Technical schools and hobbyists want to teach robot programming on something that moves like an industrial arm. A real one costs too much and can hurt people. They need a six-axis desktop arm driven by hobby servos, sold assembled, without controller or gripper. Pupils program it to pick up and set down light objects, in lessons of an hour or two, indoors and dry. They will also push it, knock it and plug things into it. Teachers repair it with screwdrivers, hexagon keys and small spanners.

The arm is screwed to a teaching board with four M4 screws on a 58 mm square. It must carry the owner's controller, an Arduino Uno R3 or a board with the same holes, so that it turns with the arm. The owner's supply gives 5 V and has the fuse and the only switch. Grippers are held by two M3 screws 17 mm apart.

The maker is a small plastics workshop. It has no money for moulds, and two people do all the assembly with hand tools.

| Target | Limit |
|---|---|
| Volume | 500 a year |
| Payload at the tool face, gripper included | 100 g |
| Reach, base axis to tool face | at least 270 mm |
| Swing of base and of shoulder, controller fitted | at least 140° each |
| Mass without controller and gripper | at most 1 kg |
| Room for the foot on the board | 120 × 90 mm |
| Push down on the tool face | 10 N, no damage |
| Sideways knock at the elbow | 20 N, no damage |
| Press on the controller's outer end | 20 N, no damage |
| Works cost | at most 90 US dollars |

**Design reasoning**

**What 100 g asks of a hobby servo**

A standard metal-gear servo stalls at 0.92 N m on 4.8 V. I allow 1/2.5 of that for lasting work, 0.37 N m. The shoulder is the hard case. I estimate 101 g for the elbow with its roll drive and 84 g for forearm and wrist. With the upper arm level and 120 mm long, they and the payload ask (0.101 + 0.084 + 0.100) × 9.81 × 0.12 = 0.34 N m. The arm's own plates add about 0.03. That is all the servo has for long.

A 2:1 reduction would give margin, but it leaves 90° of a servo's 180°, and the brief wants 140°. So the shoulder is driven directly and every gram beyond it counts. Two 9 g micro servos drive the wrist. Two standard ones of 55 g would add 0.092 × 9.81 × 0.12 = 0.11 N m at the shoulder.

**Keeping the elbow's drive off the arm**

A servo at the elbow is the simplest layout. It adds 0.065 N m of its own weight, and it passes the forearm's moment of about 0.2 N m back into the upper arm. The shoulder would then need 0.63 N m, so this loses.

Instead the elbow servo faces the shoulder servo on the same axis. It turns a 37 mm crank, and a rod parallel to the upper arm leads to a pin 37 mm behind the elbow. The rod's force runs along the arm, so it puts no moment on the shoulder.

The price is a rod that must not buckle. Fully folded, crank and arm stand 16° apart, the lever is 37 × sin 16° = 10.2 mm, and a stall puts 0.92 / 0.0102 = 90 N on the rod. In PVC of 10 × 4 mm it buckles at π² × 3000 × 53 / 120² = 110 N. At 3 mm thick it would fail at 46 N.

**Turning the base without loading the spline**

Stretched out with its payload, the arm tilts the base with about 0.7 N m, and a 10 N push at the tool adds 3 N m. Hung on the servo's output, that would load its small gearbox bearings. A hub therefore stands on the foot, and the turret's drum runs round it on two thin ball bearings, 6805 above and 6706 below, with their middles 13 mm apart. The worst tilt is 4.3 N m, from a 20 N knock on the elbow box of the upright arm, 217 mm above the bearings. It puts 4.3 / 0.013 = 330 N on each. The upper one locates the turret; the lower floats endways.

The base servo stands on the deck, shaft down, its horn screwed to the hub. It is plugged in last, in a window with 0.35 mm of play at each end, and centres itself before its ears are screwed down. The spline then passes torque only.

**Sheet PVC, cut rather than moulded**

Thirty different pieces are PVC. Even at 2,000 dollars a mould, moulding them would cost 60,000, or 120 dollars an arm in the first year, more than the whole cost aim. So I draw plates, mostly 3 mm thick, with discs and blocks of 6 to 15 mm where bearings, horns and screws need depth. The hub and the tube are turned.

Aluminium plate is the rival. About 370 g of the arm is PVC, and the same shapes in aluminium would weigh 345 g more and pass 1 kg. PVC also takes taps, press fits and solvent cement. It can't be laser cut, since it gives off hydrogen chloride, so plates are routed. Inside corners at tabs and slots get drilled reliefs of 1.5 mm, and bearing seats are bored or reamed.

Of the pieces made here, only a few small ones are metal: the elbow's axle and the roll spindle are turned from aluminium, and bushes and spacers from brass.

**Upper arm and elbow**

A 20 N knock at the elbow bends the arm sideways with 2.4 N m. A single plate 26 mm wide and 3 mm thick would see 2400 / 39 = 62 MPa, more than the 50 MPa or so at which PVC yields. I use two plates, 20 mm apart, tied by two brass standoffs and the elbow axle. One is clamped to the shoulder horn; the other runs on a flanged bearing on the elbow servo's horn, so both servos carry the arm.

The base servo is 19.7 mm wide, and the arm's plates pass down beside it when leaning back. A step 1 mm deep inside each plate's lower edge opens the clearance from 0.15 to 1.15 mm a side.

The elbow box is two side plates and two cross walls with tabs. Its front wall is 9.8 mm thick and holds both roll bearings in one bore.

**Roll, wrist and the leads through them**

The roll servo sits at the back of the box, in line with the forearm tube, and drives a hollow spindle. Its load is small: with the wrist bent square and the payload's centre 30 mm beyond the tool face, 0.1 × 9.81 × 0.059 = 0.06 N m of 0.37. Wrist pitch sees the same 0.06 N m, of the micro servo's 0.07. The last axis runs through the tool's centre, and its flange has the gripper's two M3 screws, 17 mm apart.

Leads outside the forearm would wind round it. The two wrist leads run down the tube instead. The spindle's 9.5 mm bore and its side port of 10.5 × 8.6 mm pass the 7.8 × 2.6 mm plugs whole, so nobody has to crimp on assembly. From there they hang in a slack loop below the elbow, and between the arm plates they are plugged into extension leads, which end beside the controller. A screwed tie on the deck takes the pull.

**A place for the controller**

The board stands on brass posts, at three of the Uno's holes and one corner, on a 3 mm shelf behind the drum. A 20 N press 80 mm out from the drum would bend that sheet alone by about 9 mm. So the middle drum disc runs on under it as a bracket, 26 mm wide at the root and 9 mm thick. Its root sees 1590 / 351 = 4.5 MPa.

**Building and repairing it**

Hub, bearings and drum are stacked on the foot, then come deck and base servo. Each shoulder servo is bolted into its pair of cheeks, and the cheeks close round the arm and are screwed to the deck's edges. Tube, fork and wrist form one unit, the elbow box is built round it, and the box, with the rod already on it, is pinned to the arm and the rod to the crank last. Every screw and nut takes a screwdriver, hexagon key or small spanner, except three square nuts and the wrist pin's head, which are held in pockets. Cement holds only the fork's walls. One wrist cheek stays screwed, so the wrist can be opened. To change the base servo, the shoulder must first come off its four M4 screws.

**Check against the brief**

- Volume: no piece needs a mould; the hours of routing and assembly are still to be timed.
- Payload, 100 g: met for moving, with its centre up to 30 mm beyond the tool face, but without margin for holding, which isn't shown. The shoulder works at 0.37 N m with the arm level, of 0.92 at stall. That is all that it gives for long, and it rests on estimated masses, so programs shouldn't pause there. Before release it needs a spring that bears part of the arm, which isn't drawn yet, and its heat measured over a two-hour lesson.
- Reach: met, 301 mm. The upper arm stops 15° above level in front and the elbow 30° short of straight: 30.5 + 116 + 5 + 121 + 29.
- Swing: met, 180° at the base and 157° at the shoulder. With plugs in the board the controller must end the backward lean early, and the forearm has to move along.
- Mass: estimated at 750 g; to be weighed.
- Foot: met, 104 × 76 mm, with four M4 holes on the 58 mm square. Unscrewed, the arm tips at full reach.
- Press on the controller: 4.5 MPa at the bracket's root, of the 50 or so at which PVC yields; to be tested.
- Knock at the elbow: not met as drawn, and the plates are still to be tested. With the arm stretched out it puts 20 × 0.151 = 3.0 N m on the base servo, which stalls at 0.92 and is driven backward. Before release it needs a slip clutch that lets go above 0.37 N m and below 0.92; after a slip the base has to be zeroed again.
- Push at the tool: not met as drawn, still to be tested, and the weakest point. It puts 0.29 N m on a wrist servo that stalls at 0.18, so its plastic gears are driven backward. With the arm stretched out, the elbow's servo sees 10 × 0.155 = 1.6 N m and the shoulder's 1.2, also more than their stall. Before release these three drives need slip clutches too, each set between its servo's lasting torque and its stall. The wrist's one adds weight for which the shoulder has no margin, so the payload must be worked out again. The model doesn't have any of these clutches yet, the base's included.
- Cost: not costed, so the 90 dollars aren't shown. Servos, bearings, sheet and working hours have to be priced before release.

Two more points stay open. No servo has a brake, so the arm sags when switched off, perhaps onto a hand. The buyer has yet to say whether parking it first will do; if not, shoulder and elbow need brakes. And the rod has only a fifth in hand against buckling at a stall; the elbow's clutch must slip early enough to widen that.

design.py (build123d, millimetres) builds the pieces and their assembly, and ends with product, the parts list, where each made piece names the folder of its shop programs. Its other words: bodies: what moves as one, the first standing still; joins: how the copies of a body hold; joints: a tree, each at 0 in the pose drawn; flexible: thin and springy; loops: pins that close a linkage; cables: drawn only; order: each copy with the way it comes from, and how far; show: about six seconds of the product at work; stands: false if it is held, hung or bolted down; mounted: what a wall, door or bench holds; in_place: wound, tied or threaded where it sits; carries: the load of its use; yearly: how many are made in a year; spec: the ratings, loads, sizes and flows of such a product; drives: what moves each axis; tools: tool points with their payload. Part 1 of 3:

FILE: design.py
"""Six-axis desktop arm: routed PVC plates, four standard servos and two micro servos."""

import math

from build123d import *


# ---------------------------------------------------------------- axes and pose
SHOULDER_X, SHOULDER_Z = -30.5, 102
ARM_L = 120  # shoulder to elbow
TUBE_RISE = 19  # elbow to the roll axis
FOREARM_L = 125.5  # elbow to wrist centre, along the tube
CRANK_L = 37  # short side of the parallelogram
FOOT_TURN, ARM_LEAN, BOX_LEAN = 13, 53, 7
ROLL_TURN, PITCH_TURN, FLANGE_TURN = -5, 27, 10

# ---------------------------------------------------------------- shop sizes
PLATE = 3
M2_CLEAR, M25_CLEAR, M3_CLEAR, M4_CLEAR = 2.2, 2.7, 3.2, 4.3
M3_CLOSE, M4_CLOSE = 3.1, 4.1  # holes whose screws or pins also locate
M3_CBORE, M4_CBORE, M3_SUNK_D = 6, 7.5, 6.8
TAP_DRILL, PITCH = {2: 1.6, 2.5: 2.05, 3: 2.5, 4: 3.3}, {2: 0.4, 2.5: 0.45, 3: 0.5, 4: 0.7}
SLOT_PLAY, TAB_PLAY = 0.1, 0.2  # round machined faces; round sheet as sold (up to 0.17 over) and moulded parts
PILOT_PLAY = 0.05  # round what centres a horn
PRESS = 0.06  # metal in reamed or finish-cut PVC
RELIEF_D, RELIEF_IN = 1.5, 0.5  # drilled corner relief at tabs and slots
LEAD_IN, SMALL_LEAD_IN = 0.4, 0.3
WASHER_T, WASHER_M4_T, NUT_H, M3_FLATS = 0.5, 0.8, 2.4, 5.5
STANDOFF_AF, STANDOFF_THREAD = 5.5, {10: 5, 20: 10, 50: 8}
TAB_SHORT, SCREW_OFF = 0.2, 1  # a tab ends below the washer of its cross screw, which runs close along the wall's face
SQUARE_NUT_H, TRAP_L, TRAP_W, TRAP_DEPTH, TRAP_WEB = 1.8, 7.5, 2, 1.8, 1  # a DIN 562 M3 nut stands in a pocket of the wall
SHANK_W, SHANK_DEPTH = 3, 0.6  # groove for that screw

# ---------------------------------------------------------------- standard servo (MG996R class); z = 0 is the seat of its ears
SERVO_L, SERVO_W, SERVO_EARS, SERVO_EAR_T = 40.3, 19.7, 53.6, 3
SERVO_BACK, SERVO_TOP, SERVO_BOSS, SERVO_TIP = 29.6, 7, 8.6, 13.3
SERVO_MID = 10 - SERVO_L / 2
SERVO_END = SERVO_MID + SERVO_L / 2
SERVO_LEAD_Z, SERVO_GROMMET = -25.5, 5
GROMMET_END = SERVO_END + SERVO_GROMMET
EAR_HOLES = [(SERVO_MID + x, y) for x in (24, -24) for y in (-5, 5)]  # 48 x 10, the shaft's end first
CASE_SCREWS = [(SERVO_MID + x, y) for x in (-18, 18) for y in (-7.6, 7.6)]
WINDOW_L, WINDOW_W, WINDOW_R = 41, 20.5, 1.7  # the case floats 0.35 each way until its ears are screwed down
SPLINE_D, SPLINE_TEETH = 5.9, 25
HORN_D, HORN_T, HORN_HUB_D, HORN_FACE, HORN_FLOOR, HORN_PITCH_R = 21, 3, 9, 18, 14.8, 7
BASE_FLOAT, HORN_FLOAT = 0.8, 0.4  # the base and roll horns stand this far from home on their splines
SMALL_HEAD_D, SMALL_HEAD_H = 4.5, 2  # M3 heads that clear the horn's hub by 0.25
HORN_HOLES = [(HORN_PITCH_R, 0), (0, HORN_PITCH_R), (-HORN_PITCH_R, 0), (0, -HORN_PITCH_R)]

# ---------------------------------------------------------------- micro servo (SG90 class); z = 0 is the seat of its ears
MICRO_L, MICRO_W, MICRO_EARS, MICRO_EAR_T = 23, 12, 32, 2.5
MICRO_BACK, MICRO_TOP, MICRO_COVER, MICRO_TIP = 19.5, 5, 9, 12.5
MICRO_MID = 6 - MICRO_L / 2
MICRO_END = MICRO_MID + MICRO_L / 2
MICRO_LEAD_Z = -16
MICRO_HOLES = [(MICRO_MID + x, 0) for x in (14, -14)]
MICRO_SPLINE_D, MICRO_TEETH = 4.8, 21
MICRO_HORN_L, MICRO_HORN_W, MICRO_HORN_T, MICRO_HORN_FACE, MICRO_HORN_R = 24, 7, 1.5, 15, 8.5
MICRO_HORN_BACK = MICRO_HORN_FACE - MICRO_HORN_T
MICRO_HORN_HOLES = [(MICRO_HORN_R, 0), (-MICRO_HORN_R, 0)]
HORN_PILOT_HOLE, FORMING_D, FORMING_L, FORMING_CLEAR = 1.2, 1.6, 3, 1.7  # screws that form their thread in the horn's arms

# ---------------------------------------------------------------- bearings: bore, outside, width
BASE_BEARING = (25, 37, 7)  # 6805
LOW_BEARING = (30, 37, 4)  # 6706ZZ
BASE_SEAT_D = BASE_BEARING[1] - 0.08  # press fit of both
ROLL_BEARING, ROLL_FLANGE = (12, 18, 4), (19.5, 0.8)  # F6701ZZ
ROLL_SEAT_D = ROLL_BEARING[1] - PRESS
PIVOT_BEARING = (3, 8, 4)  # F693ZZ
PIVOT_FLANGE_D, PIVOT_FLANGE_T = 9.5, 0.9
PIVOT_SUNK = PIVOT_BEARING[2] - PIVOT_FLANGE_T
PIVOT_SEAT_D = PIVOT_BEARING[1] - PRESS

# ---------------------------------------------------------------- foot, hub and drum
FOOT_T, FOOT_R, FOOT_HALF, FOOT_EAR_W = 6, 36.5, 38, 18
BENCH_PITCH, BENCH_HOLE = 58, 4.5
TAIL_R, TAIL_HALF, TAIL_NECK, TAIL_FLARE = 66, 33, 19, 47
FOOT_CBORE_DEPTH = 4
HUB_FOOT_D, HUB_D, HUB_NECK_D, HUB_NIP, HUB_FLOAT = 32, LOW_BEARING[0], 28, 0.2, 0.3
PILOT_HOLE, HUB_PILOT_L = 5, 3
HUB_PILOT_D = PILOT_HOLE - PILOT_PLAY
DOWEL_D, DOWEL_L, DOWEL_SUNK, DOWEL_DRILLED, DOWEL_AT = 3, 8, 5, 6, (6, 6)  # clock the hub on the foot and the cap on the hub
DOWEL_SEAT_D = DOWEL_D - PRESS / 2
CAP_T, CAP_RECESS, CAP_RECESS_D = 8, 1 + BASE_FLOAT, HORN_D + PILOT_PLAY
DRUM_R, DRUM_BOLT_R, DRUM_LUG_R = 28.5, 26, 5
DRUM_LIP_D, DRUM_LIP_T, DRUM_BORE, DRUM_BORE_DEPTH = 34, 1.5, 42, 12
DRUM_Z, DRUM_LOW_T, DRUM_RING_T, DRUM_TOP_T = 14, 8, 12, 15
DRUM_TOP_Z = DRUM_Z + DRUM_LOW_T + DRUM_RING_T
BEARING_Z, LOW_BEARING_Z = DRUM_TOP_Z - BASE_BEARING[2], DRUM_Z + DRUM_LIP_T  # their middles lie 13 apart
HUB_FOOT_L = LOW_BEARING_Z - FOOT_T - HUB_FLOAT  # the upper bearing locates the turret; the lower floats above this shoulder
HUB_BODY_L, HUB_L = DRUM_Z + DRUM_LOW_T - FOOT_T, BEARING_Z - FOOT_T
HUB_END = HUB_L + BASE_BEARING[2] - HUB_NIP
DRUM_BOLTS = [(DRUM_BOLT_R * math.cos(a), DRUM_BOLT_R * math.sin(a)) for a in map(math.radians, (0, 120, 240))]

# ---------------------------------------------------------------- deck and shelf
DECK_Z, DECK_T = DRUM_TOP_Z + DRUM_TOP_T, 10
DECK_HALF, DECK_NOSE_R, DECK_REAR, DECK_TAIL, DECK_TAIL_HALF = 28, 42.5, 27, 38, 15
DECK_CBORE_DEPTH = 5
CHEEK_SCREW_X, CHEEK_THREAD, CHEEK_DRILLED = (-25, 5), 10, 12.5
ANCHOR_AT = (34, -9)  # the screw of the leads' tie
SHELF_FRONT, SHELF_REAR, SHELF_HALF, SHELF_Z = 21, 114, 27.5, DRUM_TOP_Z - PLATE
BRACKET_T, BRACKET_HALF, BRACKET_TIP, BRACKET_TIP_R = DRUM_RING_T - PLATE, 13, 92, 5  # the drum ring runs on under the shelf
SHELF_SCREW = (68, 0)
# The shelf takes an Arduino Uno R3, its USB socket to the rear: its four holes, from that end and from its power header's edge
UNO_HOLES, UNO_W, UNO_REAR = [(66.04, 35.56), (66.04, 7.62), (13.97, 2.54), (15.24, 50.8)], 53.34, 113
BOARD_HOLES = [(UNO_REAR - along, UNO_W / 2 - across) for along, across in UNO_HOLES]
CORNER_POST = (108, BOARD_HOLES[3][1])  # bears the board's corner; it can be moved to the fourth hole
SHELF_POSTS, POST_L = [*BOARD_HOLES[:3], CORNER_POST], 10

# ---------------------------------------------------------------- cheeks, about the shoulder axis
CHEEK_Y = DECK_HALF + PLATE
CHEEK_R, LINER_R, SERVO_SLOPE = 22.5, 25, 39
CHEEK_FRONT, CHEEK_STEP, CHEEK_HEEL, CHEEK_KNEE, CHEEK_HIP = -1.5, 41, -38, -30, -20
CHEEK_LEAD_SLOT = (12.5, -38.5)
TIE_R, TIE_ANGLE, TIE_L = 19, 225, 2 * (DECK_HALF - PLATE)
TIE_AT = (TIE_R * math.cos(math.radians(TIE_ANGLE)), TIE_R * math.sin(math.radians(TIE_ANGLE)))
NUT_ROOM = 8.5  # the inner cheek's window runs on past the rear ear nuts

# ---------------------------------------------------------------- upper arm, crank and rod
ARM_GAP, ARM_ROOT_R, ARM_HALF, ARM_TIP_R = 20, 13, 12, 7
ARM_Y = ARM_GAP / 2 + PLATE
ARM_STANDOFFS = [(35, 2), (89, 2)]
HORN_RELIEF, HORN_RELIEF_D = 0.6, HORN_D + 1  # the far plate clears the crank's horn
STEP_W, STEP_DEPTH, STEP_ENDS = 6, 1, [(4, -15), (43, -11.5)]  # inside each plate's lower edge: the base servo passes here as the arm leans back
CLAMP_D, CLAMP_T = 24, 4
CRANK_R, CRANK_EYE_R, CRANK_BORE, CRANK_Y = 14.5, 5, HORN_HUB_D + SLOT_PLAY, ARM_Y + HORN_T
ROD_W, ROD_T, ROD_EYE_T, ROD_EYE_D, ROD_SPOT_D, ROD_PLAY = 10, 4, 3, 5.5, 12, 0.2
BUSH_D, BUSH_L, BUSH_Y = ROD_EYE_D - 0.06, ROD_EYE_T + 2 * ROD_PLAY, CRANK_Y + PLATE
BUSH_FLANGE_D, BUSH_FLANGE_T, BUSH_FLATS = 8, 1, 7
SLEEVE_BORE, SLEEVE_CHAMFER = 3.1, 0.2
SPACER_D, PIVOT_SLEEVE_L = 5, HORN_FACE - HORN_FLOOR - PIVOT_SUNK + PLATE

# ---------------------------------------------------------------- elbow box, about the elbow axis
BOX_HALF, BOX_FRONT, BOX_REAR, BOX_TOP, BOX_UNDER, BOX_LOBE_R = 15, -24, 32, 31, 5.5, 11
BOX_Y = BOX_HALF + PLATE
BOX_TAB, WALL_X, WALL_HALF = 17, -17, 13
WALL_HOLES = [(x, y) for x in (-10, 10) for y in (-9.5, 9.5)]
WALL_BOSS_H, WALL_BOSS_R, WALL_BOSS_END = 6.8, 11, 5  # houses the roll bearings
WALL_T = PLATE + WALL_BOSS_H
MOUNT_X, MOUNT_TOP, MOUNT_UNDER = 28, 39, 18
BOX_SCREW_X = (WALL_X - PLATE + WALL_T / 2, MOUNT_X - PLATE - SCREW_OFF)
ROLL_SEAT_X = MOUNT_X + PLATE
WEB_R = 6  # the far side runs as a web from its lobe to the rod's pin
AXLE_D, AXLE_SPIGOT_D, AXLE_CHAMFER, AXLE_PLAY, AXLE_THREAD, AXLE_DRILLED = 8, 6, 0.5, 0.1, 7, 8.5
AXLE_L, AXLE_SEAT_D = 2 * (BOX_Y - PIVOT_SUNK) - AXLE_PLAY, AXLE_SPIGOT_D - PRESS
AXLE_SPIGOT_L = (AXLE_L - ARM_GAP) / 2

# ---------------------------------------------------------------- roll drive and tube
COUPLING_T, COUPLING_HALF, COUPLING_TOP_HALF, COUPLING_WAIST, COUPLING_CBORE_DEPTH = 8, 12, 6, 11, 3.2
COUPLING_RECESS = 0.8
COUPLING_X = ROLL_SEAT_X - HORN_FACE - HORN_FLOAT + COUPLING_RECESS
TONGUE_W, TONGUE_T, TONGUE_L = 11, 4, 6.5
SPINDLE_END_X = COUPLING_X - COUPLING_T + TONGUE_L  # the spindle is measured from its tongue
SPINDLE_SHOULDER = SPINDLE_END_X - WALL_X + PLATE + ROLL_FLANGE[1]
SPINDLE_NECK_D, SPINDLE_NECK_L, COLLAR_D, COLLAR_T, SPINDLE_PLUG_L = 13.4, 0.5, 18.5, 0.8, 12
SPINDLE_COLLAR = SPINDLE_SHOULDER + SPINDLE_NECK_L
SPINDLE_PLUG = SPINDLE_COLLAR + COLLAR_T
SPINDLE_L = SPINDLE_PLUG + SPINDLE_PLUG_L
SPINDLE_BORE, SPINDLE_FLOOR, FUNNEL_D, FUNNEL_L = 9.5, 11.5, 13, 10  # passes a servo plug beside another lead
SNAP_WIRE, GROOVE_D, GROOVE_R = 1, 11, 0.6  # DIN 7993 A12
GROOVE_AT = SPINDLE_SHOULDER - WALL_T - 2 * ROLL_FLANGE[1] - SNAP_WIRE / 2
PORT_L, PORT_W, PORT_R, PORT_LINING = 10.5, 8.6, 1.7, 0.5  # the wrist's plugs turn out of the spindle here
PORT_AT = TONGUE_L + 2 + PORT_L / 2
TUBE_D, TUBE_WALL, TUBE_PIN_AT = 20, 2, 7
TUBE_SEAT_D, TUBE_SEAT_L, TUBE_END_D = 16.6, SPINDLE_PLUG_L + 0.5, 19  # both ends are turned, since the wall as sold strays by 0.2
NOTCH_W, NOTCH_DEPTH = 6, PLATE + TAB_PLAY  # across the tube's front end, for the fork's key
TUBE_X = SPINDLE_END_X - SPINDLE_PLUG
PLUG_D = TUBE_SEAT_D + PRESS

# ---------------------------------------------------------------- wrist fork, about the wrist centre
FORK_HALF, FORK_R, FORK_WAIST, FORK_HORN, FORK_HEEL, FORK_END = 13.5, 15, 12.3, 14, 9, 40
FORK_Y = FORK_HALF + PLATE
FORK_TAB, FORK_FRONT_X, FORK_REAR_X = 10.5, 25, 36  # rear faces of the two walls
FORK_SCREW_X, FORK_BORE = FORK_FRONT_X - PLATE - SCREW_OFF, TUBE_END_D + SLOT_PLAY
KEY_W, KEY_TIP, KEY_RELIEF = NOTCH_W - SLOT_PLAY, 7.5, 2.6
RING_R, RING_HOLE, RING_COUNT = 11.6, 3, 6
TUBE_END_L = FORK_REAR_X - FORK_FRONT_X + PLATE
TUBE_L = TUBE_X + FOREARM_L - FORK_REAR_X + TUBE_END_L
PITCH_SEAT_Y = FORK_Y + MICRO_TOP

# ---------------------------------------------------------------- carrier and flange
CARRIER_SEAT, POST_W, POST_T, FRAME_PLAY = 10, 5.6, 6, 0.2
BEARING_SPACER_L = 1.9
PIVOT_PLATE_Y = FORK_Y - PIVOT_SUNK - BEARING_SPACER_L
FRAME_NEAR, FRAME_FAR = PIVOT_PLATE_Y - PLATE, PITCH_SEAT_Y - MICRO_HORN_FACE
GUARD_T, GUARD_FRONT, GUARD_LOW = FRAME_NEAR - MICRO_W / 2 - FRAME_PLAY, -16, -17
POST_FRONT = MICRO_EAR_T - CARRIER_SEAT
POSTS = [(POST_FRONT + POST_T / 2, MICRO_MID + side * (MICRO_L / 2 + FRAME_PLAY + POST_W / 2)) for side in (-1, 1)]
ACCESS_D, ACCESS_AT = 4.5, (0, math.hypot(*POSTS[1]))  # the servo cheek's top hole runs on inward, to pass the upper post's screw
PIVOT_THREAD, PIVOT_DRILLED, DRIVE_THREAD, DRIVE_DRILLED = 5.7, 6.4, 3.7, 4.4
HEX_AF, HEX_R, HEX_BOSS_R = M3_FLATS + TAB_PLAY, 0.8, 6.5  # holds the wrist pin's head
FLANGE_D, FLANGE_T, FLANGE_BORE, FLANGE_HOLE = 30, 4, 6, 2.5

# ---------------------------------------------------------------- leads
WIRE, LAYER = 1.3, 1.4  # one core; from lead to lead in a bundle
PLUG_L, PLUG_W, PLUG_T, SOCKET_L, SOCKET_DEPTH, CONTACT_PITCH = 14, 7.8, 2.6, 18, 8, 2.54
COUPLER_L = PLUG_L - SOCKET_DEPTH + SOCKET_L

# ---------------------------------------------------------------- screw-eye tie that anchors the leads to the deck
CABLE_TIE_BUNDLE = 9.6  # the six leads behind the deck
CABLE_TIE_W = 3.6  # strap width
CABLE_TIE_T = 1.2  # strap thickness
CABLE_TIE_HEAD_L = 6.4  # head length, along the strap
CABLE_TIE_HEAD_W = 8.8  # width over all, across the head or its screw eye
CABLE_TIE_HEAD_H = 4.6  # head height, outward from the bundle
CABLE_TIE_HOLE = 4.4  # screw hole in the eye
CABLE_TIE_EYE_T = 1.8  # thickness of the eye
TRUNK_TURN = -18
TIE_EYE_OFF = CABLE_TIE_BUNDLE / 2 + CABLE_TIE_HEAD_H + CABLE_TIE_HOLE
TIE_EYE_UNDER = (CABLE_TIE_BUNDLE + CABLE_TIE_T + CABLE_TIE_HEAD_L) / 2

UP = (Align.CENTER, Align.CENTER, Align.MIN)
DOWN = (Align.CENTER, Align.CENTER, Align.MAX)


# ================================================================ sketches
def outline(*corners):
    """A polygon through (x, y, corner radius)."""
    with BuildSketch() as sketch:
        Polygon(*[c[:2] for c in corners], align=None)
        for x, y, radius in corners:
            if radius:
                fillet(sketch.vertices().sort_by_distance((x, y, 0))[0], radius)
    return sketch.sketch


def belt(*circles):
    """The outline that a belt takes round circles (x, y, radius), listed anticlockwise."""
    normals = []
    for (x0, y0, r0), (x1, y1, r1) in zip(circles, circles[1:] + circles[:1]):
        normals.append(math.atan2(y1 - y0, x1 - x0) - math.acos((r0 - r1) / math.hypot(x1 - x0, y1 - y0)))
    rim = lambda c, a: (c[0] + c[2] * math.cos(a), c[1] + c[2] * math.sin(a))
    with BuildSketch() as sketch:
        with BuildLine():
            for k, circle in enumerate(circles):
                on, off = normals[k - 1], normals[k]
                ThreePointArc(rim(circle, on), rim(circle, on + (off - on) % math.tau / 2), rim(circle, off))
                Line(rim(circle, off), rim(circles[(k + 1) % len(circles)], off))
        make_face()
    return sketch.sketch


def nearest(sketch, *points):
    """The corners of a sketch that lie nearest to these points."""
    return [sketch.vertices().sort_by_distance((*p, 0))[0] for p in points]


def tab_slot(rear, height, length, screw=None):
    """An upright slot for a tab, with relieved corners; rear is the tab's rear face. A cross screw beside it has a notch."""
    middle = rear - PLATE / 2
    with BuildSketch() as sketch:
        with Locations((middle, height)):
            Rectangle(PLATE + TAB_PLAY, length + TAB_PLAY)
            with GridLocations(PLATE + TAB_PLAY - 2 * RELIEF_IN, length + TAB_PLAY - 2 * RELIEF_IN, 2, 2):
                Circle(RELIEF_D / 2)
        if screw:
            with Locations((screw, height)):
                Circle(M3_CLEAR / 2)
            with Locations(((screw + middle) / 2, height)):
                Rectangle(abs(screw - middle), M3_CLEAR)
    return sketch.sketch


def tabbed_wall(half, under, top, tab, radius):
    """A cross wall with a tab on each side, relieved at the roots."""
    with BuildSketch() as sketch:
        with Locations((0, (top - under) / 2)):
            RectangleRounded(2 * half, top + under, radius)
        Rectangle(2 * (half + PLATE - TAB_SHORT), tab)
        with GridLocations(2 * (half + RELIEF_IN), tab + 2 * RELIEF_IN, 2, 2):
            Circle(RELIEF_D / 2, mode=Mode.SUBTRACT)
    return sketch.sketch


def trap_at(half):
    """The middle of a nut's pocket in a wall of this half width."""
    return half - TRAP_WEB - TRAP_W / 2


def nut_trap(half, side):
    """What is cut from a wall's face at one tab: the pocket for a square nut, and the groove for its screw."""
    with BuildPart() as cut:
        with BuildSketch(Plane.XY.offset(PLATE)):
            with Locations((side * trap_at(half), 0)):
                SlotOverall(TRAP_L, TRAP_W, rotation=90)
        extrude(amount=-TRAP_DEPTH)
        with Locations((side * half, 0, PLATE)):
            Box(4 * PLATE, SHANK_W, SHANK_DEPTH, align=DOWN)
    return cut.part


def servo_window(turn, ear_hole=M3_CLEAR, longer=0):
    """Window and ear holes for a standard servo (41 x 20.5, holes on 48 x 10); its long end points to turn + 180."""
    with BuildSketch() as sketch:
        with Locations(Rot(0, 0, turn)):
            with Locations((SERVO_MID - longer / 2, 0)):
                RectangleRounded(WINDOW_L + longer, WINDOW_W, WINDOW_R)
            with Locations(*EAR_HOLES):
                Circle(ear_hole / 2)
    return sketch.sketch


def spline(d, teeth):
    """The serration of a servo's output."""
    with BuildSketch() as sketch:
        Polygon(*[Vector(d / 2 - 0.25 * (k % 2), 0).rotate(Axis.Z, 180 * k / teeth) for k in range(2 * teeth)], align=None)
    return sketch.sketch


def drum_outline():
    with BuildSketch() as sketch:
        Circle(DRUM_R)
        with Locations(*DRUM_BOLTS):
            Circle(DRUM_LUG_R)
        fillet([v for v in sketch.vertices() if abs(math.hypot(v.X, v.Y) - DRUM_R) < 0.01], 4)
    return sketch.sketch


# ================================================================ base
def make_foot():
    ear = FOOT_HALF - FOOT_EAR_W
    with BuildPart() as foot:
        with BuildSketch() as plan:
            Circle(FOOT_R)
            for side in (-1, 1):
                flank = [(FOOT_HALF, side * FOOT_HALF, 4), (ear + 1, side * FOOT_HALF, 3), (ear - 6, side * (FOOT_HALF - 9), 0)]
                add(outline(*flank, (ear, side * 10, 0), (FOOT_HALF, side * 10, 0)))  # rear ear
                add(outline(*[(-x, y, r) for x, y, r in flank], (9 - FOOT_HALF, side * (ear - 6), 0), (-FOOT_HALF, side * (ear + 1), 3)))  # front ear
            with BuildSketch():
                tail = [(FOOT_HALF - 6, TAIL_NECK), (FOOT_HALF, TAIL_NECK), (TAIL_FLARE, TAIL_HALF), (TAIL_R, TAIL_HALF)]
                Polygon(*[(x, -y) for x, y in tail], *tail[::-1], align=None)
                Circle(TAIL_R, mode=Mode.INTERSECT)
            fillet(nearest(plan, (FOOT_HALF, -TAIL_NECK), (FOOT_HALF, TAIL_NECK)), 1.6)
            fillet([v for v in plan.vertices() if abs(math.hypot(v.X, v.Y) - FOOT_R) < 0.01 and v.X < ear + 6], 4)
        extrude(amount=FOOT_T)
        with GridLocations(BENCH_PITCH, BENCH_PITCH, 2, 2):
            Hole(BENCH_HOLE / 2)  # M4 bench screws
        Hole(PILOT_HOLE / 2)
        with Locations(DOWEL_AT):
            Hole(M3_CLOSE / 2)
        with Locations(-Plane.XY), Locations(*HORN_HOLES):
            CounterBoreHole(M3_CLEAR / 2, M3_CBORE / 2, FOOT_CBORE_DEPTH)
    return foot.part


def make_hub():
    pilot, foot, body, neck, journal, top = HUB_PILOT_D / 2, HUB_FOOT_D / 2, HUB_D / 2, HUB_NECK_D / 2, BASE_BEARING[0] / 2, HUB_END + HUB_PILOT_L
    with BuildPart() as hub:
        with BuildSketch(Plane.XZ):
            Polygon((0, -HUB_PILOT_L), (pilot - LEAD_IN, -HUB_PILOT_L), (pilot, LEAD_IN - HUB_PILOT_L), (pilot, 0), (foot, 0), (foot, HUB_FOOT_L),
                    (body, HUB_FOOT_L), (body, HUB_BODY_L - LEAD_IN), (body - LEAD_IN, HUB_BODY_L), (neck, HUB_BODY_L), (neck, HUB_L),
                    (journal, HUB_L), (journal, HUB_END - LEAD_IN), (journal - LEAD_IN, HUB_END),
                    (pilot, HUB_END), (pilot, top - LEAD_IN), (pilot - LEAD_IN, top), (0, top), align=None)
        revolve(axis=Axis.Z)
        with Locations(*HORN_HOLES):
            Hole(M3_CLEAR / 2)
        with Locations(Pos(*DOWEL_AT, 0), Pos(*DOWEL_AT, HUB_END)):
            Hole(DOWEL_SEAT_D / 2, DOWEL_DRILLED)
    return hub.part


def make_hub_cap():
    with BuildPart() as cap:
        Cylinder(HUB_NECK_D / 2, CAP_T, align=UP)
        with Locations((0, 0, CAP_T)):
            CounterBoreHole(PILOT_HOLE / 2, CAP_RECESS_D / 2, CAP_RECESS)  # centres the horn on the hub's pilot
        with Locations(*HORN_HOLES):
            Hole(M3_CLEAR / 2)
        with Locations(DOWEL_AT):
            Hole(M3_CLOSE / 2)
    return cap.part


def drum_disc(thickness, bore, depth, bolt_hole):
    """A disc that is bored from above, down to a lip."""
    with BuildPart() as disc:
        extrude(drum_outline(), amount=thickness)
        with Locations((0, 0, thickness)):
            CounterBoreHole(DRUM_LIP_D / 2, bore / 2, depth)
        if bore == BASE_SEAT_D:
            chamfer(disc.faces().sort_by(Axis.Z)[-1].inner_wires()[0].edges(), LEAD_IN)
        with Locations(*DRUM_BOLTS):
            Hole(bolt_hole / 2)
    return disc.part


def make_drum_bottom():
    return drum_disc(DRUM_LOW_T, BASE_SEAT_D, DRUM_LOW_T - DRUM_LIP_T, 4)  # tapped M4


def make_drum_ring():
    with BuildPart() as disc:
        add(drum_disc(DRUM_RING_T, BASE_SEAT_D, BASE_BEARING[2], M4_CLOSE))
        with BuildSketch() as plan:  # the bracket that the shelf lies on
            Circle(DRUM_R)
            add(belt((DRUM_BOLT_R - 1, 0, BRACKET_HALF), (BOARD_HOLES[0][0], 0, BRACKET_HALF), (BRACKET_TIP, 0, BRACKET_TIP_R), (BOARD_HOLES[0][0], 0, BRACKET_HALF)))
            fillet([v for v in plan.vertices() if abs(math.hypot(v.X, v.Y) - DRUM_R) < 0.01 and v.X > 0], 4)
            add(drum_outline(), mode=Mode.SUBTRACT)
        extrude(amount=BRACKET_T)
        with Locations(BOARD_HOLES[0]):
            Hole(M3_CLEAR / 2)
        with Locations(SHELF_SCREW):
            Hole(1.5)  # M3
    return disc.part


def make_drum_top():
    return drum_disc(DRUM_TOP_T, DRUM_BORE, DRUM_BORE_DEPTH, M4_CLOSE)


def make_deck():
    with BuildPart() as deck:
        with BuildSketch():
            add(outline((-DECK_NOSE_R - 1, -DECK_HALF, 0), (DECK_REAR, -DECK_HALF, 0), (DECK_TAIL, -DECK_TAIL_HALF, 3), (DECK_TAIL, DECK_TAIL_HALF, 3), (DECK_REAR, DECK_HALF, 0), (-DECK_NOSE_R - 1, DECK_HALF, 0)))
            Circle(DECK_NOSE_R, mode=Mode.INTERSECT)
            add(servo_window(0, 3), mode=Mode.SUBTRACT)  # ear holes tapped M3
        extrude(amount=DECK_T)
        with Locations(Plane.XY.offset(DECK_T)):
            with Locations(*DRUM_BOLTS):
                CounterBoreHole(M4_CLOSE / 2, M4_CBORE / 2, DECK_CBORE_DEPTH)
            with Locations(ANCHOR_AT):
                Hole(1.5)  # M3
        with Locations(*[Plane((x, way * DECK_HALF, DECK_T / 2), z_dir=(0, way, 0)) for x in CHEEK_SCREW_X for way in (-1, 1)]):
            Hole(2, CHEEK_THREAD)  # M4 for the cheeks
            Hole(TAP_DRILL[4] / 2, CHEEK_DRILLED)
    return deck.part


def make_shelf():
    with BuildPart() as shelf:
        with BuildSketch():
            with Locations(((SHELF_FRONT + SHELF_REAR) / 2, 0)):
                RectangleRounded(SHELF_REAR - SHELF_FRONT, 2 * SHELF_HALF, 3.5)
            Circle(DRUM_R + 1, mode=Mode.SUBTRACT)  # room for the drum and its rear lug
            with Locations(DRUM_BOLTS[0]):
                Circle(DRUM_LUG_R + 2, mode=Mode.SUBTRACT)
        extrude(amount=PLATE)
        with Locations(*BOARD_HOLES, CORNER_POST):
            Hole(M3_CLEAR / 2)
        with Locations((*SHELF_SCREW, PLATE)):
            CounterSinkHole(M3_CLEAR / 2, M3_SUNK_D / 2, counter_sink_angle=90)
    return shelf.part


# ================================================================ shoulder
def make_outer_cheek():
    bottom, rear = DECK_Z - SHOULDER_Z, DECK_REAR - SHOULDER_X
    with BuildPart() as cheek:
        with BuildSketch() as side:
            add(belt((0, 0, CHEEK_R), (CHEEK_STEP - 6, CHEEK_HIP - 3, 6), (CHEEK_STEP - 6, CHEEK_HIP, 6)))
            add(outline((CHEEK_FRONT, bottom, 1), (rear, bottom, 1), (rear, CHEEK_HEEL, 3), (CHEEK_STEP, CHEEK_KNEE, 4), (CHEEK_STEP, CHEEK_HIP, 0), (CHEEK_FRONT, -10, 0)))
            fillet(nearest(side, (CHEEK_FRONT, -CHEEK_R)), 1.5)
            add(servo_window(180 - SERVO_SLOPE), mode=Mode.SUBTRACT)
            with Locations(CHEEK_LEAD_SLOT):
                SlotOverall(PLUG_W + 1.2, 4.5, mode=Mode.SUBTRACT)  # passes the servo's plug
        extrude(amount=PLATE)
        with Locations(TIE_AT):
            Hole(M3_CLEAR / 2)
        with Locations(*[(x - SHOULDER_X, bottom + DECK_T / 2) for x in CHEEK_SCREW_X]):
            Hole(M4_CLEAR / 2)
    return cheek.part


def make_inner_cheek():
    with BuildPart() as cheek:
        with BuildSketch():
            add(belt((0, 0, LINER_R), (25, -33, 4), (CHEEK_STEP - 5, CHEEK_HIP, 7.5)))
            add(servo_window(180 - SERVO_SLOPE, longer=NUT_ROOM), mode=Mode.SUBTRACT)
        extrude(amount=PLATE)
        with Locations(TIE_AT):
            Hole(M3_CLEAR / 2)
    return cheek.part


def arm_blank():
    with BuildSketch() as sketch:
        add(belt((0, 0, ARM_ROOT_R), (ARM_L - 9, 3 - ARM_HALF, 3), (ARM_L, 0, ARM_TIP_R), (ARM_L - 24, ARM_HALF - 5, 5)))
        with Locations(*ARM_STANDOFFS):
            Circle(M3_CLEAR / 2, mode=Mode.SUBTRACT)
        with Locations((ARM_L, 0)):
            Circle(AXLE_SEAT_D / 2, mode=Mode.SUBTRACT)
    return sketch.sketch


def arm_step():
    return belt(*[(*end, STEP_W / 2) for end in STEP_ENDS])


def make_drive_arm_plate():
    with BuildPart() as plate:
        extrude(arm_blank(), amount=PLATE)
        extrude(arm_step(), amount=STEP_DEPTH, mode=Mode.SUBTRACT)
        Hole(M3_CBORE / 2)  # reaches the horn's screw
        with Locations(*HORN_HOLES):
            Hole(M3_CLEAR / 2)
    return plate.part


def make_idler_arm_plate():
    with BuildPart() as plate:
        extrude(arm_blank(), amount=PLATE)
        with Locations((0, 0, PLATE)):
            CounterSinkHole(PIVOT_SEAT_D / 2, PIVOT_SEAT_D / 2 + SMALL_LEAD_IN, counter_sink_angle=90)
        Cylinder(HORN_RELIEF_D / 2, HORN_RELIEF, align=UP, mode=Mode.SUBTRACT)
        with BuildSketch(Plane.XY.offset(PLATE)):
            add(arm_step())
        extrude(amount=-STEP_DEPTH, mode=Mode.SUBTRACT)
    return plate.part


def make_clamp_disc():
    with BuildPart() as disc:
        Cylinder(CLAMP_D / 2, CLAMP_T, align=UP)
        Hole(M3_CBORE / 2)
        with Locations(*HORN_HOLES):
            Hole(M3_CLEAR / 2)
    return disc.part


def make_crank():
    with BuildPart() as crank:
        extrude(belt((0, 0, CRANK_R), (CRANK_L, 0, CRANK_EYE_R)), amount=PLATE)
        with Locations((0, 0, PLATE)):
            CounterSinkHole(CRANK_BORE / 2, CRANK_BORE / 2 + SMALL_LEAD_IN, counter_sink_angle=90)  # centres on the horn's hub
        with Locations(*HORN_HOLES, (CRANK_L, 0)):
            Hole(M3_CLOSE / 2)
    return crank.part


def make_rod():
    with BuildPart() as rod:
        with BuildSketch():
            with Locations((ARM_L / 2, 0)):
                SlotCenterToCenter(ARM_L, ROD_W)
        extrude(amount=ROD_T)
        with Locations((0, 0, ROD_T), (ARM_L, 0, ROD_T)):
            CounterBoreHole(ROD_EYE_D / 2, ROD_SPOT_D / 2, ROD_T - ROD_EYE_T)  # faced down for the bushes' flanges
    return rod.part


def make_rod_bush():
    with BuildPart() as bush:
        Cylinder(BUSH_D / 2, BUSH_L, align=UP)
        chamfer(bush.edges().filter_by(GeomType.CIRCLE).sort_by(Axis.Z)[0], SLEEVE_CHAMFER)
        with BuildSketch(Plane.XY.offset(BUSH_L)):
            Circle(BUSH_FLANGE_D / 2)
            Rectangle(BUSH_FLANGE_D + 1, BUSH_FLATS, mode=Mode.INTERSECT)  # for a spanner
        extrude(amount=BUSH_FLANGE_T)
        Hole(1.5)  # M3
    return bush.part


def sleeve(d, length):
    with BuildPart() as part:
        Cylinder(d / 2, length, align=UP)
        chamfer(part.edges().filter_by(GeomType.CIRCLE).sort_by(Axis.Z)[-1], SLEEVE_CHAMFER)
        Hole(SLEEVE_BORE / 2)
    return part.part


def make_pivot_sleeve():
    return sleeve(SPACER_D, PIVOT_SLEEVE_L)


def make_bearing_spacer():
    return sleeve(SPACER_D, BEARING_SPACER_L)


# ================================================================ elbow box
def make_elbow_axle():
    with BuildPart() as axle:  # its shoulders space the arm plates, and its ends the bearings
        Cylinder(AXLE_SPIGOT_D / 2, AXLE_L, align=UP)
        chamfer(axle.edges().filter_by(GeomType.CIRCLE), AXLE_CHAMFER)
        with Locations((0, 0, AXLE_SPIGOT_L)):
            Cylinder(AXLE_D / 2, ARM_GAP, align=UP)
        with Locations(-Plane.XY, Plane.XY.offset(AXLE_L)):
            Hole(1.5, AXLE_THREAD)  # M3
            Hole(TAP_DRILL[3] / 2, AXLE_DRILLED)
    return axle.part


def elbow_side(rod_eye):
    with BuildPart() as plate:
        with BuildSketch() as side:
            add(outline((BOX_FRONT, BOX_UNDER + 1, 1), (BOX_FRONT + 2.5, BOX_UNDER, 0), (MOUNT_X - 4, BOX_UNDER, 2), (MOUNT_X - 2, BOX_UNDER - 1.5, 1), (BOX_REAR, BOX_UNDER - 1.5, 1.5),
                        (BOX_REAR, BOX_TOP + 2, 2), (MOUNT_X - 3, BOX_TOP + 2, 1.5), (MOUNT_X - 5.5, BOX_TOP, 2), (WALL_X + 2, BOX_TOP, 2), (WALL_X, BOX_TOP + 1, 1),
                        (WALL_X - PLATE, BOX_TOP + 1, 0), (WALL_X - PLATE - 1.5, BOX_TOP, 0), (BOX_FRONT, BOX_TOP, 1)))
            add(belt((0, 0, BOX_LOBE_R), (WALL_X, BOX_UNDER + 4, 5), (-7, -3.5, 7)))
            if rod_eye:
                add(belt((0, 0, WEB_R), (CRANK_L, 0, WEB_R), (BOX_REAR - WEB_R - 1, TUBE_RISE, WEB_R)))
                fillet(nearest(side, (BOX_LOBE_R - 2, -WEB_R), (BOX_REAR, TUBE_RISE)), 4)
            else:
                fillet(nearest(side, (BOX_LOBE_R, BOX_UNDER)), 1.5)
            add([tab_slot(x, TUBE_RISE, BOX_TAB, screw) for x, screw in zip((WALL_X, MOUNT_X), BOX_SCREW_X)], mode=Mode.SUBTRACT)
        extrude(amount=PLATE)
        with Locations(-Plane.XY if rod_eye else Plane.XY.offset(PLATE)):  # the bearing goes in from outside
            CounterSinkHole(PIVOT_SEAT_D / 2, PIVOT_SEAT_D / 2 + SMALL_LEAD_IN, counter_sink_angle=90)
        if rod_eye:
            with Locations((CRANK_L, 0)):
                Hole(M3_CLOSE / 2)
    return plate.part


def make_elbow_side():
    return elbow_side(False)


def make_elbow_rod_side():
    return elbow_side(True)


def make_elbow_wall():
    ends = [(x * (BOX_HALF - 1), y * (WALL_BOSS_END - 1), 1) for x, y in ((1, -1), (1, 1), (-1, 1), (-1, -1))]
    with BuildPart() as wall:
        extrude(tabbed_wall(BOX_HALF, WALL_HALF, WALL_HALF, BOX_TAB, 0.5), amount=PLATE)
        extrude(belt(*ends[:2], (0, 0, WALL_BOSS_R), *ends[2:], (0, 0, WALL_BOSS_R)), amount=WALL_T)
        with Locations(-Plane.XY, Plane.XY.offset(WALL_T)):  # a flanged bearing goes in at each end
            CounterSinkHole(ROLL_SEAT_D / 2, ROLL_SEAT_D / 2 + SMALL_LEAD_IN, counter_sink_angle=90)
        with Locations(*WALL_HOLES):
            Hole(M3_CLEAR / 2)
        with Locations(Plane.YZ * Pos(0, WALL_T / 2)):
            Hole(1.5)  # M3 from each side
    return wall.part


def make_servo_wall():
    with BuildPart() as wall:
        with BuildSketch():
            add(tabbed_wall(BOX_HALF, MOUNT_UNDER, MOUNT_TOP, BOX_TAB, 3.5))
            add(servo_window(-90), mode=Mode.SUBTRACT)
        extrude(amount=PLATE)
        add([nut_trap(BOX_HALF, side) for side in (-1, 1)], mode=Mode.SUBTRACT)
    return wall.part


def make_servo_doubler():
    with BuildPart() as plate:
        with BuildSketch():
            with Locations((0, (MOUNT_TOP - MOUNT_UNDER) / 2)):
                RectangleRounded(2 * BOX_HALF - TAB_PLAY, MOUNT_TOP + MOUNT_UNDER, 3.5)
            add(servo_window(-90), mode=Mode.SUBTRACT)
        extrude(amount=PLATE)
    return plate.part


def make_coupling():
    h, t, w = COUPLING_HALF, COUPLING_TOP_HALF, COUPLING_WAIST
    with BuildPart() as coupling:
        with BuildSketch():
            add(outline((-t, -h, 1), (t, -h, 1), (w, 0, 12), (t, h, 1), (-t, h, 1), (-w, 0, 12)))
            SlotOverall(TONGUE_W - PRESS, TONGUE_T - PRESS, mode=Mode.SUBTRACT)  # pressed onto the spindle's tongue
        extrude(amount=COUPLING_T)
        chamfer(coupling.faces().sort_by(Axis.Z)[-1].inner_wires()[0].edges(), SMALL_LEAD_IN)
        with Locations(Plane.XY.offset(COUPLING_T)), Locations(*HORN_HOLES[1::2]):
            CounterBoreHole(M3_CLEAR / 2, M3_CBORE / 2, COUPLING_CBORE_DEPTH)
        Hole((HORN_D + PILOT_PLAY) / 2, COUPLING_RECESS)  # centres the horn
    return coupling.part


def make_spindle():
    journal, neck, collar, plug = ROLL_BEARING[0] / 2, SPINDLE_NECK_D / 2, COLLAR_D / 2, PLUG_D / 2
    with BuildPart() as spindle:
        with BuildSketch(Plane.XZ):
            Polygon((0, TONGUE_L), (journal - LEAD_IN, TONGUE_L), (journal, TONGUE_L + LEAD_IN), (journal, SPINDLE_SHOULDER), (neck, SPINDLE_SHOULDER),
                    (neck, SPINDLE_COLLAR), (collar, SPINDLE_COLLAR), (collar, SPINDLE_PLUG),
                    (plug, SPINDLE_PLUG), (plug, SPINDLE_L - LEAD_IN), (plug - LEAD_IN, SPINDLE_L), (0, SPINDLE_L), align=None)
            with Locations((GROOVE_D / 2 + GROOVE_R, GROOVE_AT)):
                Circle(GROOVE_R, mode=Mode.SUBTRACT)  # for the snap ring
        revolve(axis=Axis.Z)
        with BuildSketch():
            SlotOverall(TONGUE_W, TONGUE_T)
        extrude(amount=TONGUE_L)
        for d, floor in ((FUNNEL_D, SPINDLE_L - FUNNEL_L), (SPINDLE_BORE, SPINDLE_FLOOR)):  # way for the wrist's leads and their plugs
            with Locations((0, 0, floor)):
                Cylinder(d / 2, SPINDLE_L - floor, align=UP, mode=Mode.SUBTRACT)
                Cone(0, d / 2, 0.3 * d, align=DOWN, mode=Mode.SUBTRACT)  # the drill's point
        with BuildSketch(Plane.XZ):
            with Locations((0, PORT_AT)):
                RectangleRounded(PORT_W, PORT_L, PORT_R)
        extrude(amount=journal, mode=Mode.SUBTRACT)
        with Locations(Plane((0, plug, SPINDLE_PLUG + TUBE_PIN_AT), z_dir=(0, 1, 0))):
            Hole(1.5, plug)  # M3 for the tube's set screw
    return spindle.part


def make_tube():
    bore, seat, end, shoulder = TUBE_D / 2 - TUBE_WALL, TUBE_SEAT_D / 2, TUBE_END_D / 2, TUBE_L - TUBE_END_L
    with BuildPart() as tube:
        with BuildSketch(Plane.XZ):
            Polygon((seat + LEAD_IN, 0), (TUBE_D / 2, 0), (TUBE_D / 2, shoulder), (end, shoulder), (end, TUBE_L - LEAD_IN), (end - LEAD_IN, TUBE_L),
                    (bore, TUBE_L), (bore, TUBE_SEAT_L), (seat, TUBE_SEAT_L), (seat, LEAD_IN), align=None)
        revolve(axis=Axis.Z)
        with Locations((0, 0, TUBE_L)):
            Box(TUBE_D, NOTCH_W, NOTCH_DEPTH, align=DOWN, mode=Mode.SUBTRACT)
        with Locations(Plane((0, TUBE_D / 2, TUBE_PIN_AT), z_dir=(0, 1, 0))):
            Hole(M3_CLOSE / 2, TUBE_D / 2)
    return tube.part


# ================================================================ wrist
def fork_blank(screw=None):
    waist_x, horn_x = FORK_FRONT_X - 1, FORK_REAR_X - PLATE
    half = [(waist_x, FORK_WAIST, 0), (horn_x - 1.5, FORK_WAIST, 1.5), (horn_x, FORK_HORN, 0.5), (FORK_REAR_X, FORK_HORN, 0.5), (FORK_REAR_X, FORK_HEEL, 1.2), (FORK_END, FORK_HEEL, 1)]
    with BuildSketch() as sketch:
        add(belt((0, 0, FORK_R), (waist_x, 0, FORK_WAIST)))
        add(outline(*[(x, -y, r) for x, y, r in half], *half[::-1]))
        add([tab_slot(FORK_FRONT_X, 0, FORK_TAB, screw), tab_slot(FORK_REAR_X, 0, FORK_TAB)], mode=Mode.SUBTRACT)
        with PolarLocations(RING_R, RING_COUNT, 90, 180, endpoint=True):
            Circle(RING_HOLE / 2, mode=Mode.SUBTRACT)
    return sketch.sketch


def make_pivot_cheek():
    with BuildPart() as cheek:
        extrude(fork_blank(FORK_SCREW_X), amount=PLATE)
        with Locations((0, 0, PLATE)):
            CounterSinkHole(PIVOT_SEAT_D / 2, PIVOT_SEAT_D / 2 + SMALL_LEAD_IN, counter_sink_angle=90)
    return cheek.part


def make_servo_cheek():
    with BuildPart() as cheek:
        extrude(fork_blank(), amount=PLATE)
        extrude(belt((0, 0, MICRO_W / 2 + 0.2), (7, 0, 3.2)), amount=PLATE, mode=Mode.SUBTRACT)  # passes the gear cover
        extrude(belt((*ACCESS_AT, ACCESS_D / 2), (0, RING_R, RING_HOLE / 2)), amount=PLATE, mode=Mode.SUBTRACT)
        for (x, y), d in zip(MICRO_HOLES, (M2_CLEAR, 2)):  # the rear one is tapped M2: the wall leaves no room for a spanner
            with Locations((-x, y)):
                Hole(d / 2)
    return cheek.part


def make_fork_rear_wall():
    with BuildPart() as wall:
        extrude(tabbed_wall(FORK_HALF, FORK_HORN - 1, FORK_HORN - 1, FORK_TAB, 0.5), amount=PLATE)
        Hole(FORK_BORE / 2)
        with Locations(*WALL_HOLES):
            Hole(RING_HOLE / 2)
    return wall.part


def make_fork_front_wall():
    with BuildPart() as wall:
        extrude(tabbed_wall(FORK_HALF, FORK_WAIST, FORK_WAIST, FORK_TAB, 0.5), amount=PLATE)
        with BuildSketch():
            Circle(FORK_BORE / 2)
            with Locations((-KEY_TIP, 0)):  # a key for the tube's notch, relieved on both flanks
                with GridLocations(0, KEY_W + KEY_RELIEF, 1, 2):
                    SlotOverall(2 * (FORK_BORE / 2 + 1 - KEY_TIP), KEY_RELIEF)
                Rectangle(FORK_HALF, KEY_W, align=(Align.MAX, Align.CENTER), mode=Mode.SUBTRACT)
        extrude(amount=PLATE, mode=Mode.SUBTRACT)
        add(nut_trap(FORK_HALF, 1), mode=Mode.SUBTRACT)
    return wall.part


def make_carrier_frame():
    depth, back = FRAME_NEAR + FRAME_FAR, POST_FRONT + POST_T
    posts = [(x, -z) for x, z in POSTS]  # seen from the pitch servo's side, the long end is +y
    low, high = posts[0][1] + POST_W / 2, posts[1][1] - POST_W / 2
    with BuildPart() as frame:  # a guard beside the servo, and two posts under its ears
        with BuildSketch() as plan:
            add(outline((back, low, 0), (back, high, 0), (GUARD_FRONT, high, 2), (GUARD_FRONT, -GUARD_LOW, 3), (POST_FRONT - 3, low, 2)))
            Circle(HEX_BOSS_R)
            fillet(nearest(plan, (back, -HEX_BOSS_R), (back, HEX_BOSS_R)), 2.5)
            with BuildSketch(mode=Mode.SUBTRACT) as pocket:
                RegularPolygon(HEX_AF / 2, 6, major_radius=False, rotation=30)
                fillet(pocket.vertices(), HEX_R)
        extrude(amount=GUARD_T)
        with BuildSketch():
            with Locations(*posts):
                Rectangle(POST_T, POST_W)
        extrude(amount=depth)
        with Locations(*[Plane((POST_FRONT, -z, FRAME_NEAR), z_dir=(-1, 0, 0)) for z, _ in MICRO_HOLES]):
            Hole(1, POST_T)  # M2 for the ears
        with Locations(*[Plane((*post, 0), z_dir=(0, 0, -1)) for post in posts]):
            Hole(1.25, PIVOT_THREAD)  # M2.5
            Hole(TAP_DRILL[2.5] / 2, PIVOT_DRILLED)
        with Locations(*[(*post, depth) for post in posts]):
            Hole(1, DRIVE_THREAD)  # M2
            Hole(TAP_DRILL[2] / 2, DRIVE_DRILLED)
    return frame.part


def make_carrier_pivot_plate():
    with BuildPart() as plate:
        extrude(belt((*POSTS[0], 3.3), (0, 0, 5), (*POSTS[1], 3.3)), amount=PLATE)
        Hole(M3_CLEAR / 2)
        with Locations(*POSTS):
            Hole(M25_CLEAR / 2)
    return plate.part

def make_carrier_drive_plate():
    with BuildPart() as plate:
        with BuildSketch():
            add(belt((*POSTS[0], 2.8), (-2, 0, 6), (*POSTS[1], 2.8)))
            SlotOverall(MICRO_HORN_L + 4, MICRO_HORN_W + 4)
        extrude(amount=PLATE)
        with BuildSketch(Plane.XY.offset(PLATE)):
            SlotOverall(MICRO_HORN_L + TAB_PLAY, MICRO_HORN_W + TAB_PLAY)  # the horn lies flush, screwed to this pocket's floor
        extrude(amount=-MICRO_HORN_T, mode=Mode.SUBTRACT)
        Hole((MICRO_HORN_W + SLOT_PLAY) / 2)
        with Locations(*MICRO_HORN_HOLES):
            Hole(FORMING_CLEAR / 2)
        with Locations(*POSTS):
            Hole(M2_CLEAR / 2)
    return plate.part


def make_flange():
    with BuildPart() as flange:
        Cylinder(FLANGE_D / 2, FLANGE_T, align=UP)
        Hole(FLANGE_BORE / 2)
        with Locations(*MICRO_HORN_HOLES):
            Hole(M3_CLEAR / 2)  # the two M3 tool screws
        with PolarLocations(MICRO_HORN_R, 6, 30):
            Hole(FLANGE_HOLE / 2)
    return flange.part


# ================================================================ bought: servos
def make_servo_case():
    long_end = SERVO_END - SERVO_L
    with BuildPart() as case:
        with BuildSketch(Plane.XY.offset(-SERVO_BACK)):
            with Locations((SERVO_MID, 0)):
                RectangleRounded(SERVO_L, SERVO_W, 1.5)
        extrude(amount=SERVO_BACK + SERVO_TOP)
        with BuildSketch(Plane.XZ):  # the gear cover falls away at the long end
            Polygon((long_end, SERVO_TOP - 4), (long_end + 5, SERVO_TOP), (long_end, SERVO_TOP), align=None)
        extrude(amount=SERVO_W, both=True, mode=Mode.SUBTRACT)
        with BuildSketch(*[Plane.XY.offset(z - SERVO_BACK) for z in (3.8, 23.5)]):  # seams of the three case sections
            with Locations((SERVO_MID, 0)):
                Rectangle(SERVO_L + 1, SERVO_W + 1)
                RectangleRounded(SERVO_L - 0.5, SERVO_W - 0.5, 1.25, mode=Mode.SUBTRACT)
        extrude(amount=0.3, mode=Mode.SUBTRACT)
        with BuildSketch():
            with Locations((SERVO_MID, 0)):
                RectangleRounded(SERVO_EARS, SERVO_W - 1, 1.5)
            with Locations(*EAR_HOLES):
                Circle(2.1, mode=Mode.SUBTRACT)
        extrude(amount=-SERVO_EAR_T)
        with Locations((0, 0, SERVO_TOP)):
            Cone(8.5, 6.5, SERVO_BOSS - SERVO_TOP, align=UP)
        with Locations((0, 0, SERVO_BOSS)):
            Hole(SPLINE_D / 2 + 0.05, 4)
        with Locations(-Plane.XY.offset(-SERVO_BACK)), Locations(*CASE_SCREWS):
            Box(4.6, 4.6, 1.2, align=DOWN, mode=Mode.SUBTRACT)
            Hole(0.9, 24)
        with Locations((SERVO_END + SERVO_GROMMET / 2 - 0.5, 0, SERVO_LEAD_Z)):
            Box(SERVO_GROMMET + 1, 6.5, 3.6)  # the lead's grommet
    return case.part


def make_servo_case_screw():
    return pan_screw(1.8, 22, 3.6, 1.6)


def output(d, teeth, low, root, tip, thread):
    with BuildPart() as shaft:
        with Locations((0, 0, low)):
            Cylinder(d / 2, root - low, align=UP)
        extrude(Pos(0, 0, root) * spline(d, teeth), amount=tip - root)
        with Locations((0, 0, tip)):
            Hole(thread / 2, thread + 3)
    return shaft.part


def make_servo_output():
    return output(SPLINE_D, SPLINE_TEETH, SERVO_BOSS - 4, SERVO_BOSS, SERVO_TIP, 3)


def make_servo_horn():
    low = SERVO_BOSS + 0.9
    with BuildPart() as horn:
        with Locations((0, 0, HORN_FACE)):
            Cylinder(HORN_D / 2, HORN_T, align=DOWN)
            Cylinder(HORN_HUB_D / 2, HORN_FACE - low, align=DOWN)
            CounterBoreHole(M3_CLEAR / 2, M3_CBORE / 2, HORN_FACE - HORN_FLOOR)
            Hole(HORN_HUB_D / 2, 0.6)
        extrude(Pos(0, 0, low) * spline(SPLINE_D + 0.02, SPLINE_TEETH), amount=SERVO_TIP - low, mode=Mode.SUBTRACT)
        with Locations(*HORN_HOLES):
            Hole(1.5)  # M3
    return horn.part


def make_micro_case():
    with BuildPart() as case:
        with BuildSketch(Plane.XY.offset(-MICRO_BACK)):
            with Locations((MICRO_MID, 0)):
                RectangleRounded(MICRO_L, MICRO_W, 1)
        extrude(amount=MICRO_BACK + MICRO_TOP)
        with BuildSketch(*[Plane.XY.offset(z - MICRO_BACK) for z in (5, 16)]):  # seams of the three case sections
            with Locations((MICRO_MID, 0)):
                Rectangle(MICRO_L + 1, MICRO_W + 1)
                RectangleRounded(MICRO_L - 0.4, MICRO_W - 0.4, 0.8, mode=Mode.SUBTRACT)
        extrude(amount=0.25, mode=Mode.SUBTRACT)
        with BuildSketch():
            with Locations((MICRO_MID, 0)):
                RectangleRounded(MICRO_EARS, MICRO_W, 1)
            with Locations(*MICRO_HOLES):
                Circle(M2_CLEAR / 2, mode=Mode.SUBTRACT)
        extrude(amount=-MICRO_EAR_T)
        with BuildSketch(Plane.XY.offset(MICRO_TOP)):  # gear cover
            Circle(MICRO_W / 2 - 0.1)
            with Locations((-6.5, 0)):
                Circle(2.8)
        extrude(amount=MICRO_COVER - MICRO_TOP)
        with Locations((0, 0, MICRO_COVER)):
            Hole(MICRO_SPLINE_D / 2 + 0.05, 3)
    return case.part


def make_micro_output():
    return output(MICRO_SPLINE_D, MICRO_TEETH, MICRO_COVER - 3, MICRO_COVER, MICRO_TIP, 2)


def micro_horn(hole):
    low = MICRO_COVER + 0.5
    with BuildPart() as horn:
        with BuildSketch(Plane.XY.offset(MICRO_HORN_BACK)):
            SlotOverall(MICRO_HORN_L, MICRO_HORN_W)
        extrude(amount=MICRO_HORN_T)
        with Locations((0, 0, low)):
            Cylinder(MICRO_HORN_W / 2 - 0.05, MICRO_HORN_BACK - low, align=UP)
        with Locations((0, 0, MICRO_HORN_FACE)):
            CounterBoreHole(M2_CLEAR / 2, 2.3, MICRO_HORN_T)
        extrude(Pos(0, 0, low) * spline(MICRO_SPLINE_D + 0.02, MICRO_TEETH), amount=MICRO_TIP - low, mode=Mode.SUBTRACT)
        with Locations(*MICRO_HORN_HOLES):
            Hole(hole / 2)
    return horn.part


def make_pitch_horn():
    return micro_horn(HORN_PILOT_HOLE)


def make_flange_horn():
    return micro_horn(M3_CLEAR)


# ================================================================ bought: bearings, fasteners and plugs
def ring(bore, outside, length):
    with BuildPart() as part:
        Cylinder(outside / 2, length, align=UP)
        Hole(bore / 2)
    return part.part


def inner_ring(size):
    bore, outside, width = size
    with BuildPart() as part:
        add(ring(bore, bore + 0.32 * (outside - bore), width))
        chamfer(part.edges().filter_by(GeomType.CIRCLE).group_by(SortBy.RADIUS)[0], 0.15)
    return part.part


def outer_ring(size, flange_d=0, flange_t=0):
    bore, outside, width = size
    with BuildPart() as part:
        Cylinder(outside / 2, width, align=UP)
        if flange_d:
            with Locations((0, 0, width)):
                Cylinder(flange_d / 2, flange_t, align=DOWN)
        Hole((bore + 0.35 * (outside - bore)) / 2)
        with Locations((0, 0, 0), (0, 0, width)):
            Cylinder((bore + 0.73 * (outside - bore)) / 2, 0.4, mode=Mode.SUBTRACT)  # the shields lie below the faces
    return part.part


def cap_screw(d, length):
    head, key = {3: (5.5, 2.5), 4: (7, 3)}[d]
    with BuildPart() as screw:
        Cylinder(head / 2, d, align=UP)
        chamfer(screw.edges().sort_by(Axis.Z)[-1], d / 10)
        Cylinder(d / 2, length, align=DOWN)
        with BuildSketch(Plane.XY.offset(d)):
            RegularPolygon(key / 2, 6, major_radius=False)
        extrude(amount=-0.55 * d, mode=Mode.SUBTRACT)
    return screw.part


def make_crank_screw():
    with BuildPart() as screw:
        Cylinder(SMALL_HEAD_D / 2, SMALL_HEAD_H, align=UP)
        chamfer(screw.edges().sort_by(Axis.Z)[-1], 0.2)
        Cylinder(1.5, PLATE + HORN_T, align=DOWN)
        with BuildSketch(Plane.XY.offset(SMALL_HEAD_H)):
            RegularPolygon(1, 6, major_radius=False)
        extrude(amount=-1.5, mode=Mode.SUBTRACT)
    return screw.part


def sunk_screw(length):
    with BuildPart() as screw:
        Cone(1.5, 3.36, 1.86, align=DOWN)
        Cylinder(1.5, length, align=DOWN)
        with BuildSketch():
            RegularPolygon(1, 6, major_radius=False)
        extrude(amount=-1.1, mode=Mode.SUBTRACT)
    return screw.part


def make_hub_dowel():
    with BuildPart() as pin:
        Cylinder(DOWEL_D / 2, DOWEL_L, align=UP)
        chamfer(pin.edges().filter_by(GeomType.CIRCLE), 0.3)
    return pin.part


def square_nut():
    with BuildPart() as nut:
        Box(M3_FLATS, M3_FLATS, SQUARE_NUT_H, align=UP)
        Hole(1.5)
    return nut.part


def pan_screw(d, length, head, height):
    with BuildPart() as screw:
        Cylinder(head / 2, height, align=UP)
        fillet(screw.edges().sort_by(Axis.Z)[-1], 0.55 * height)
        Cylinder(d / 2, length, align=DOWN)
        with Locations((0, 0, height)), PolarLocations(0, 2, angular_range=180):
            Box(0.5 * head, 0.12 * head, height, mode=Mode.SUBTRACT)  # cross recess
    return screw.part
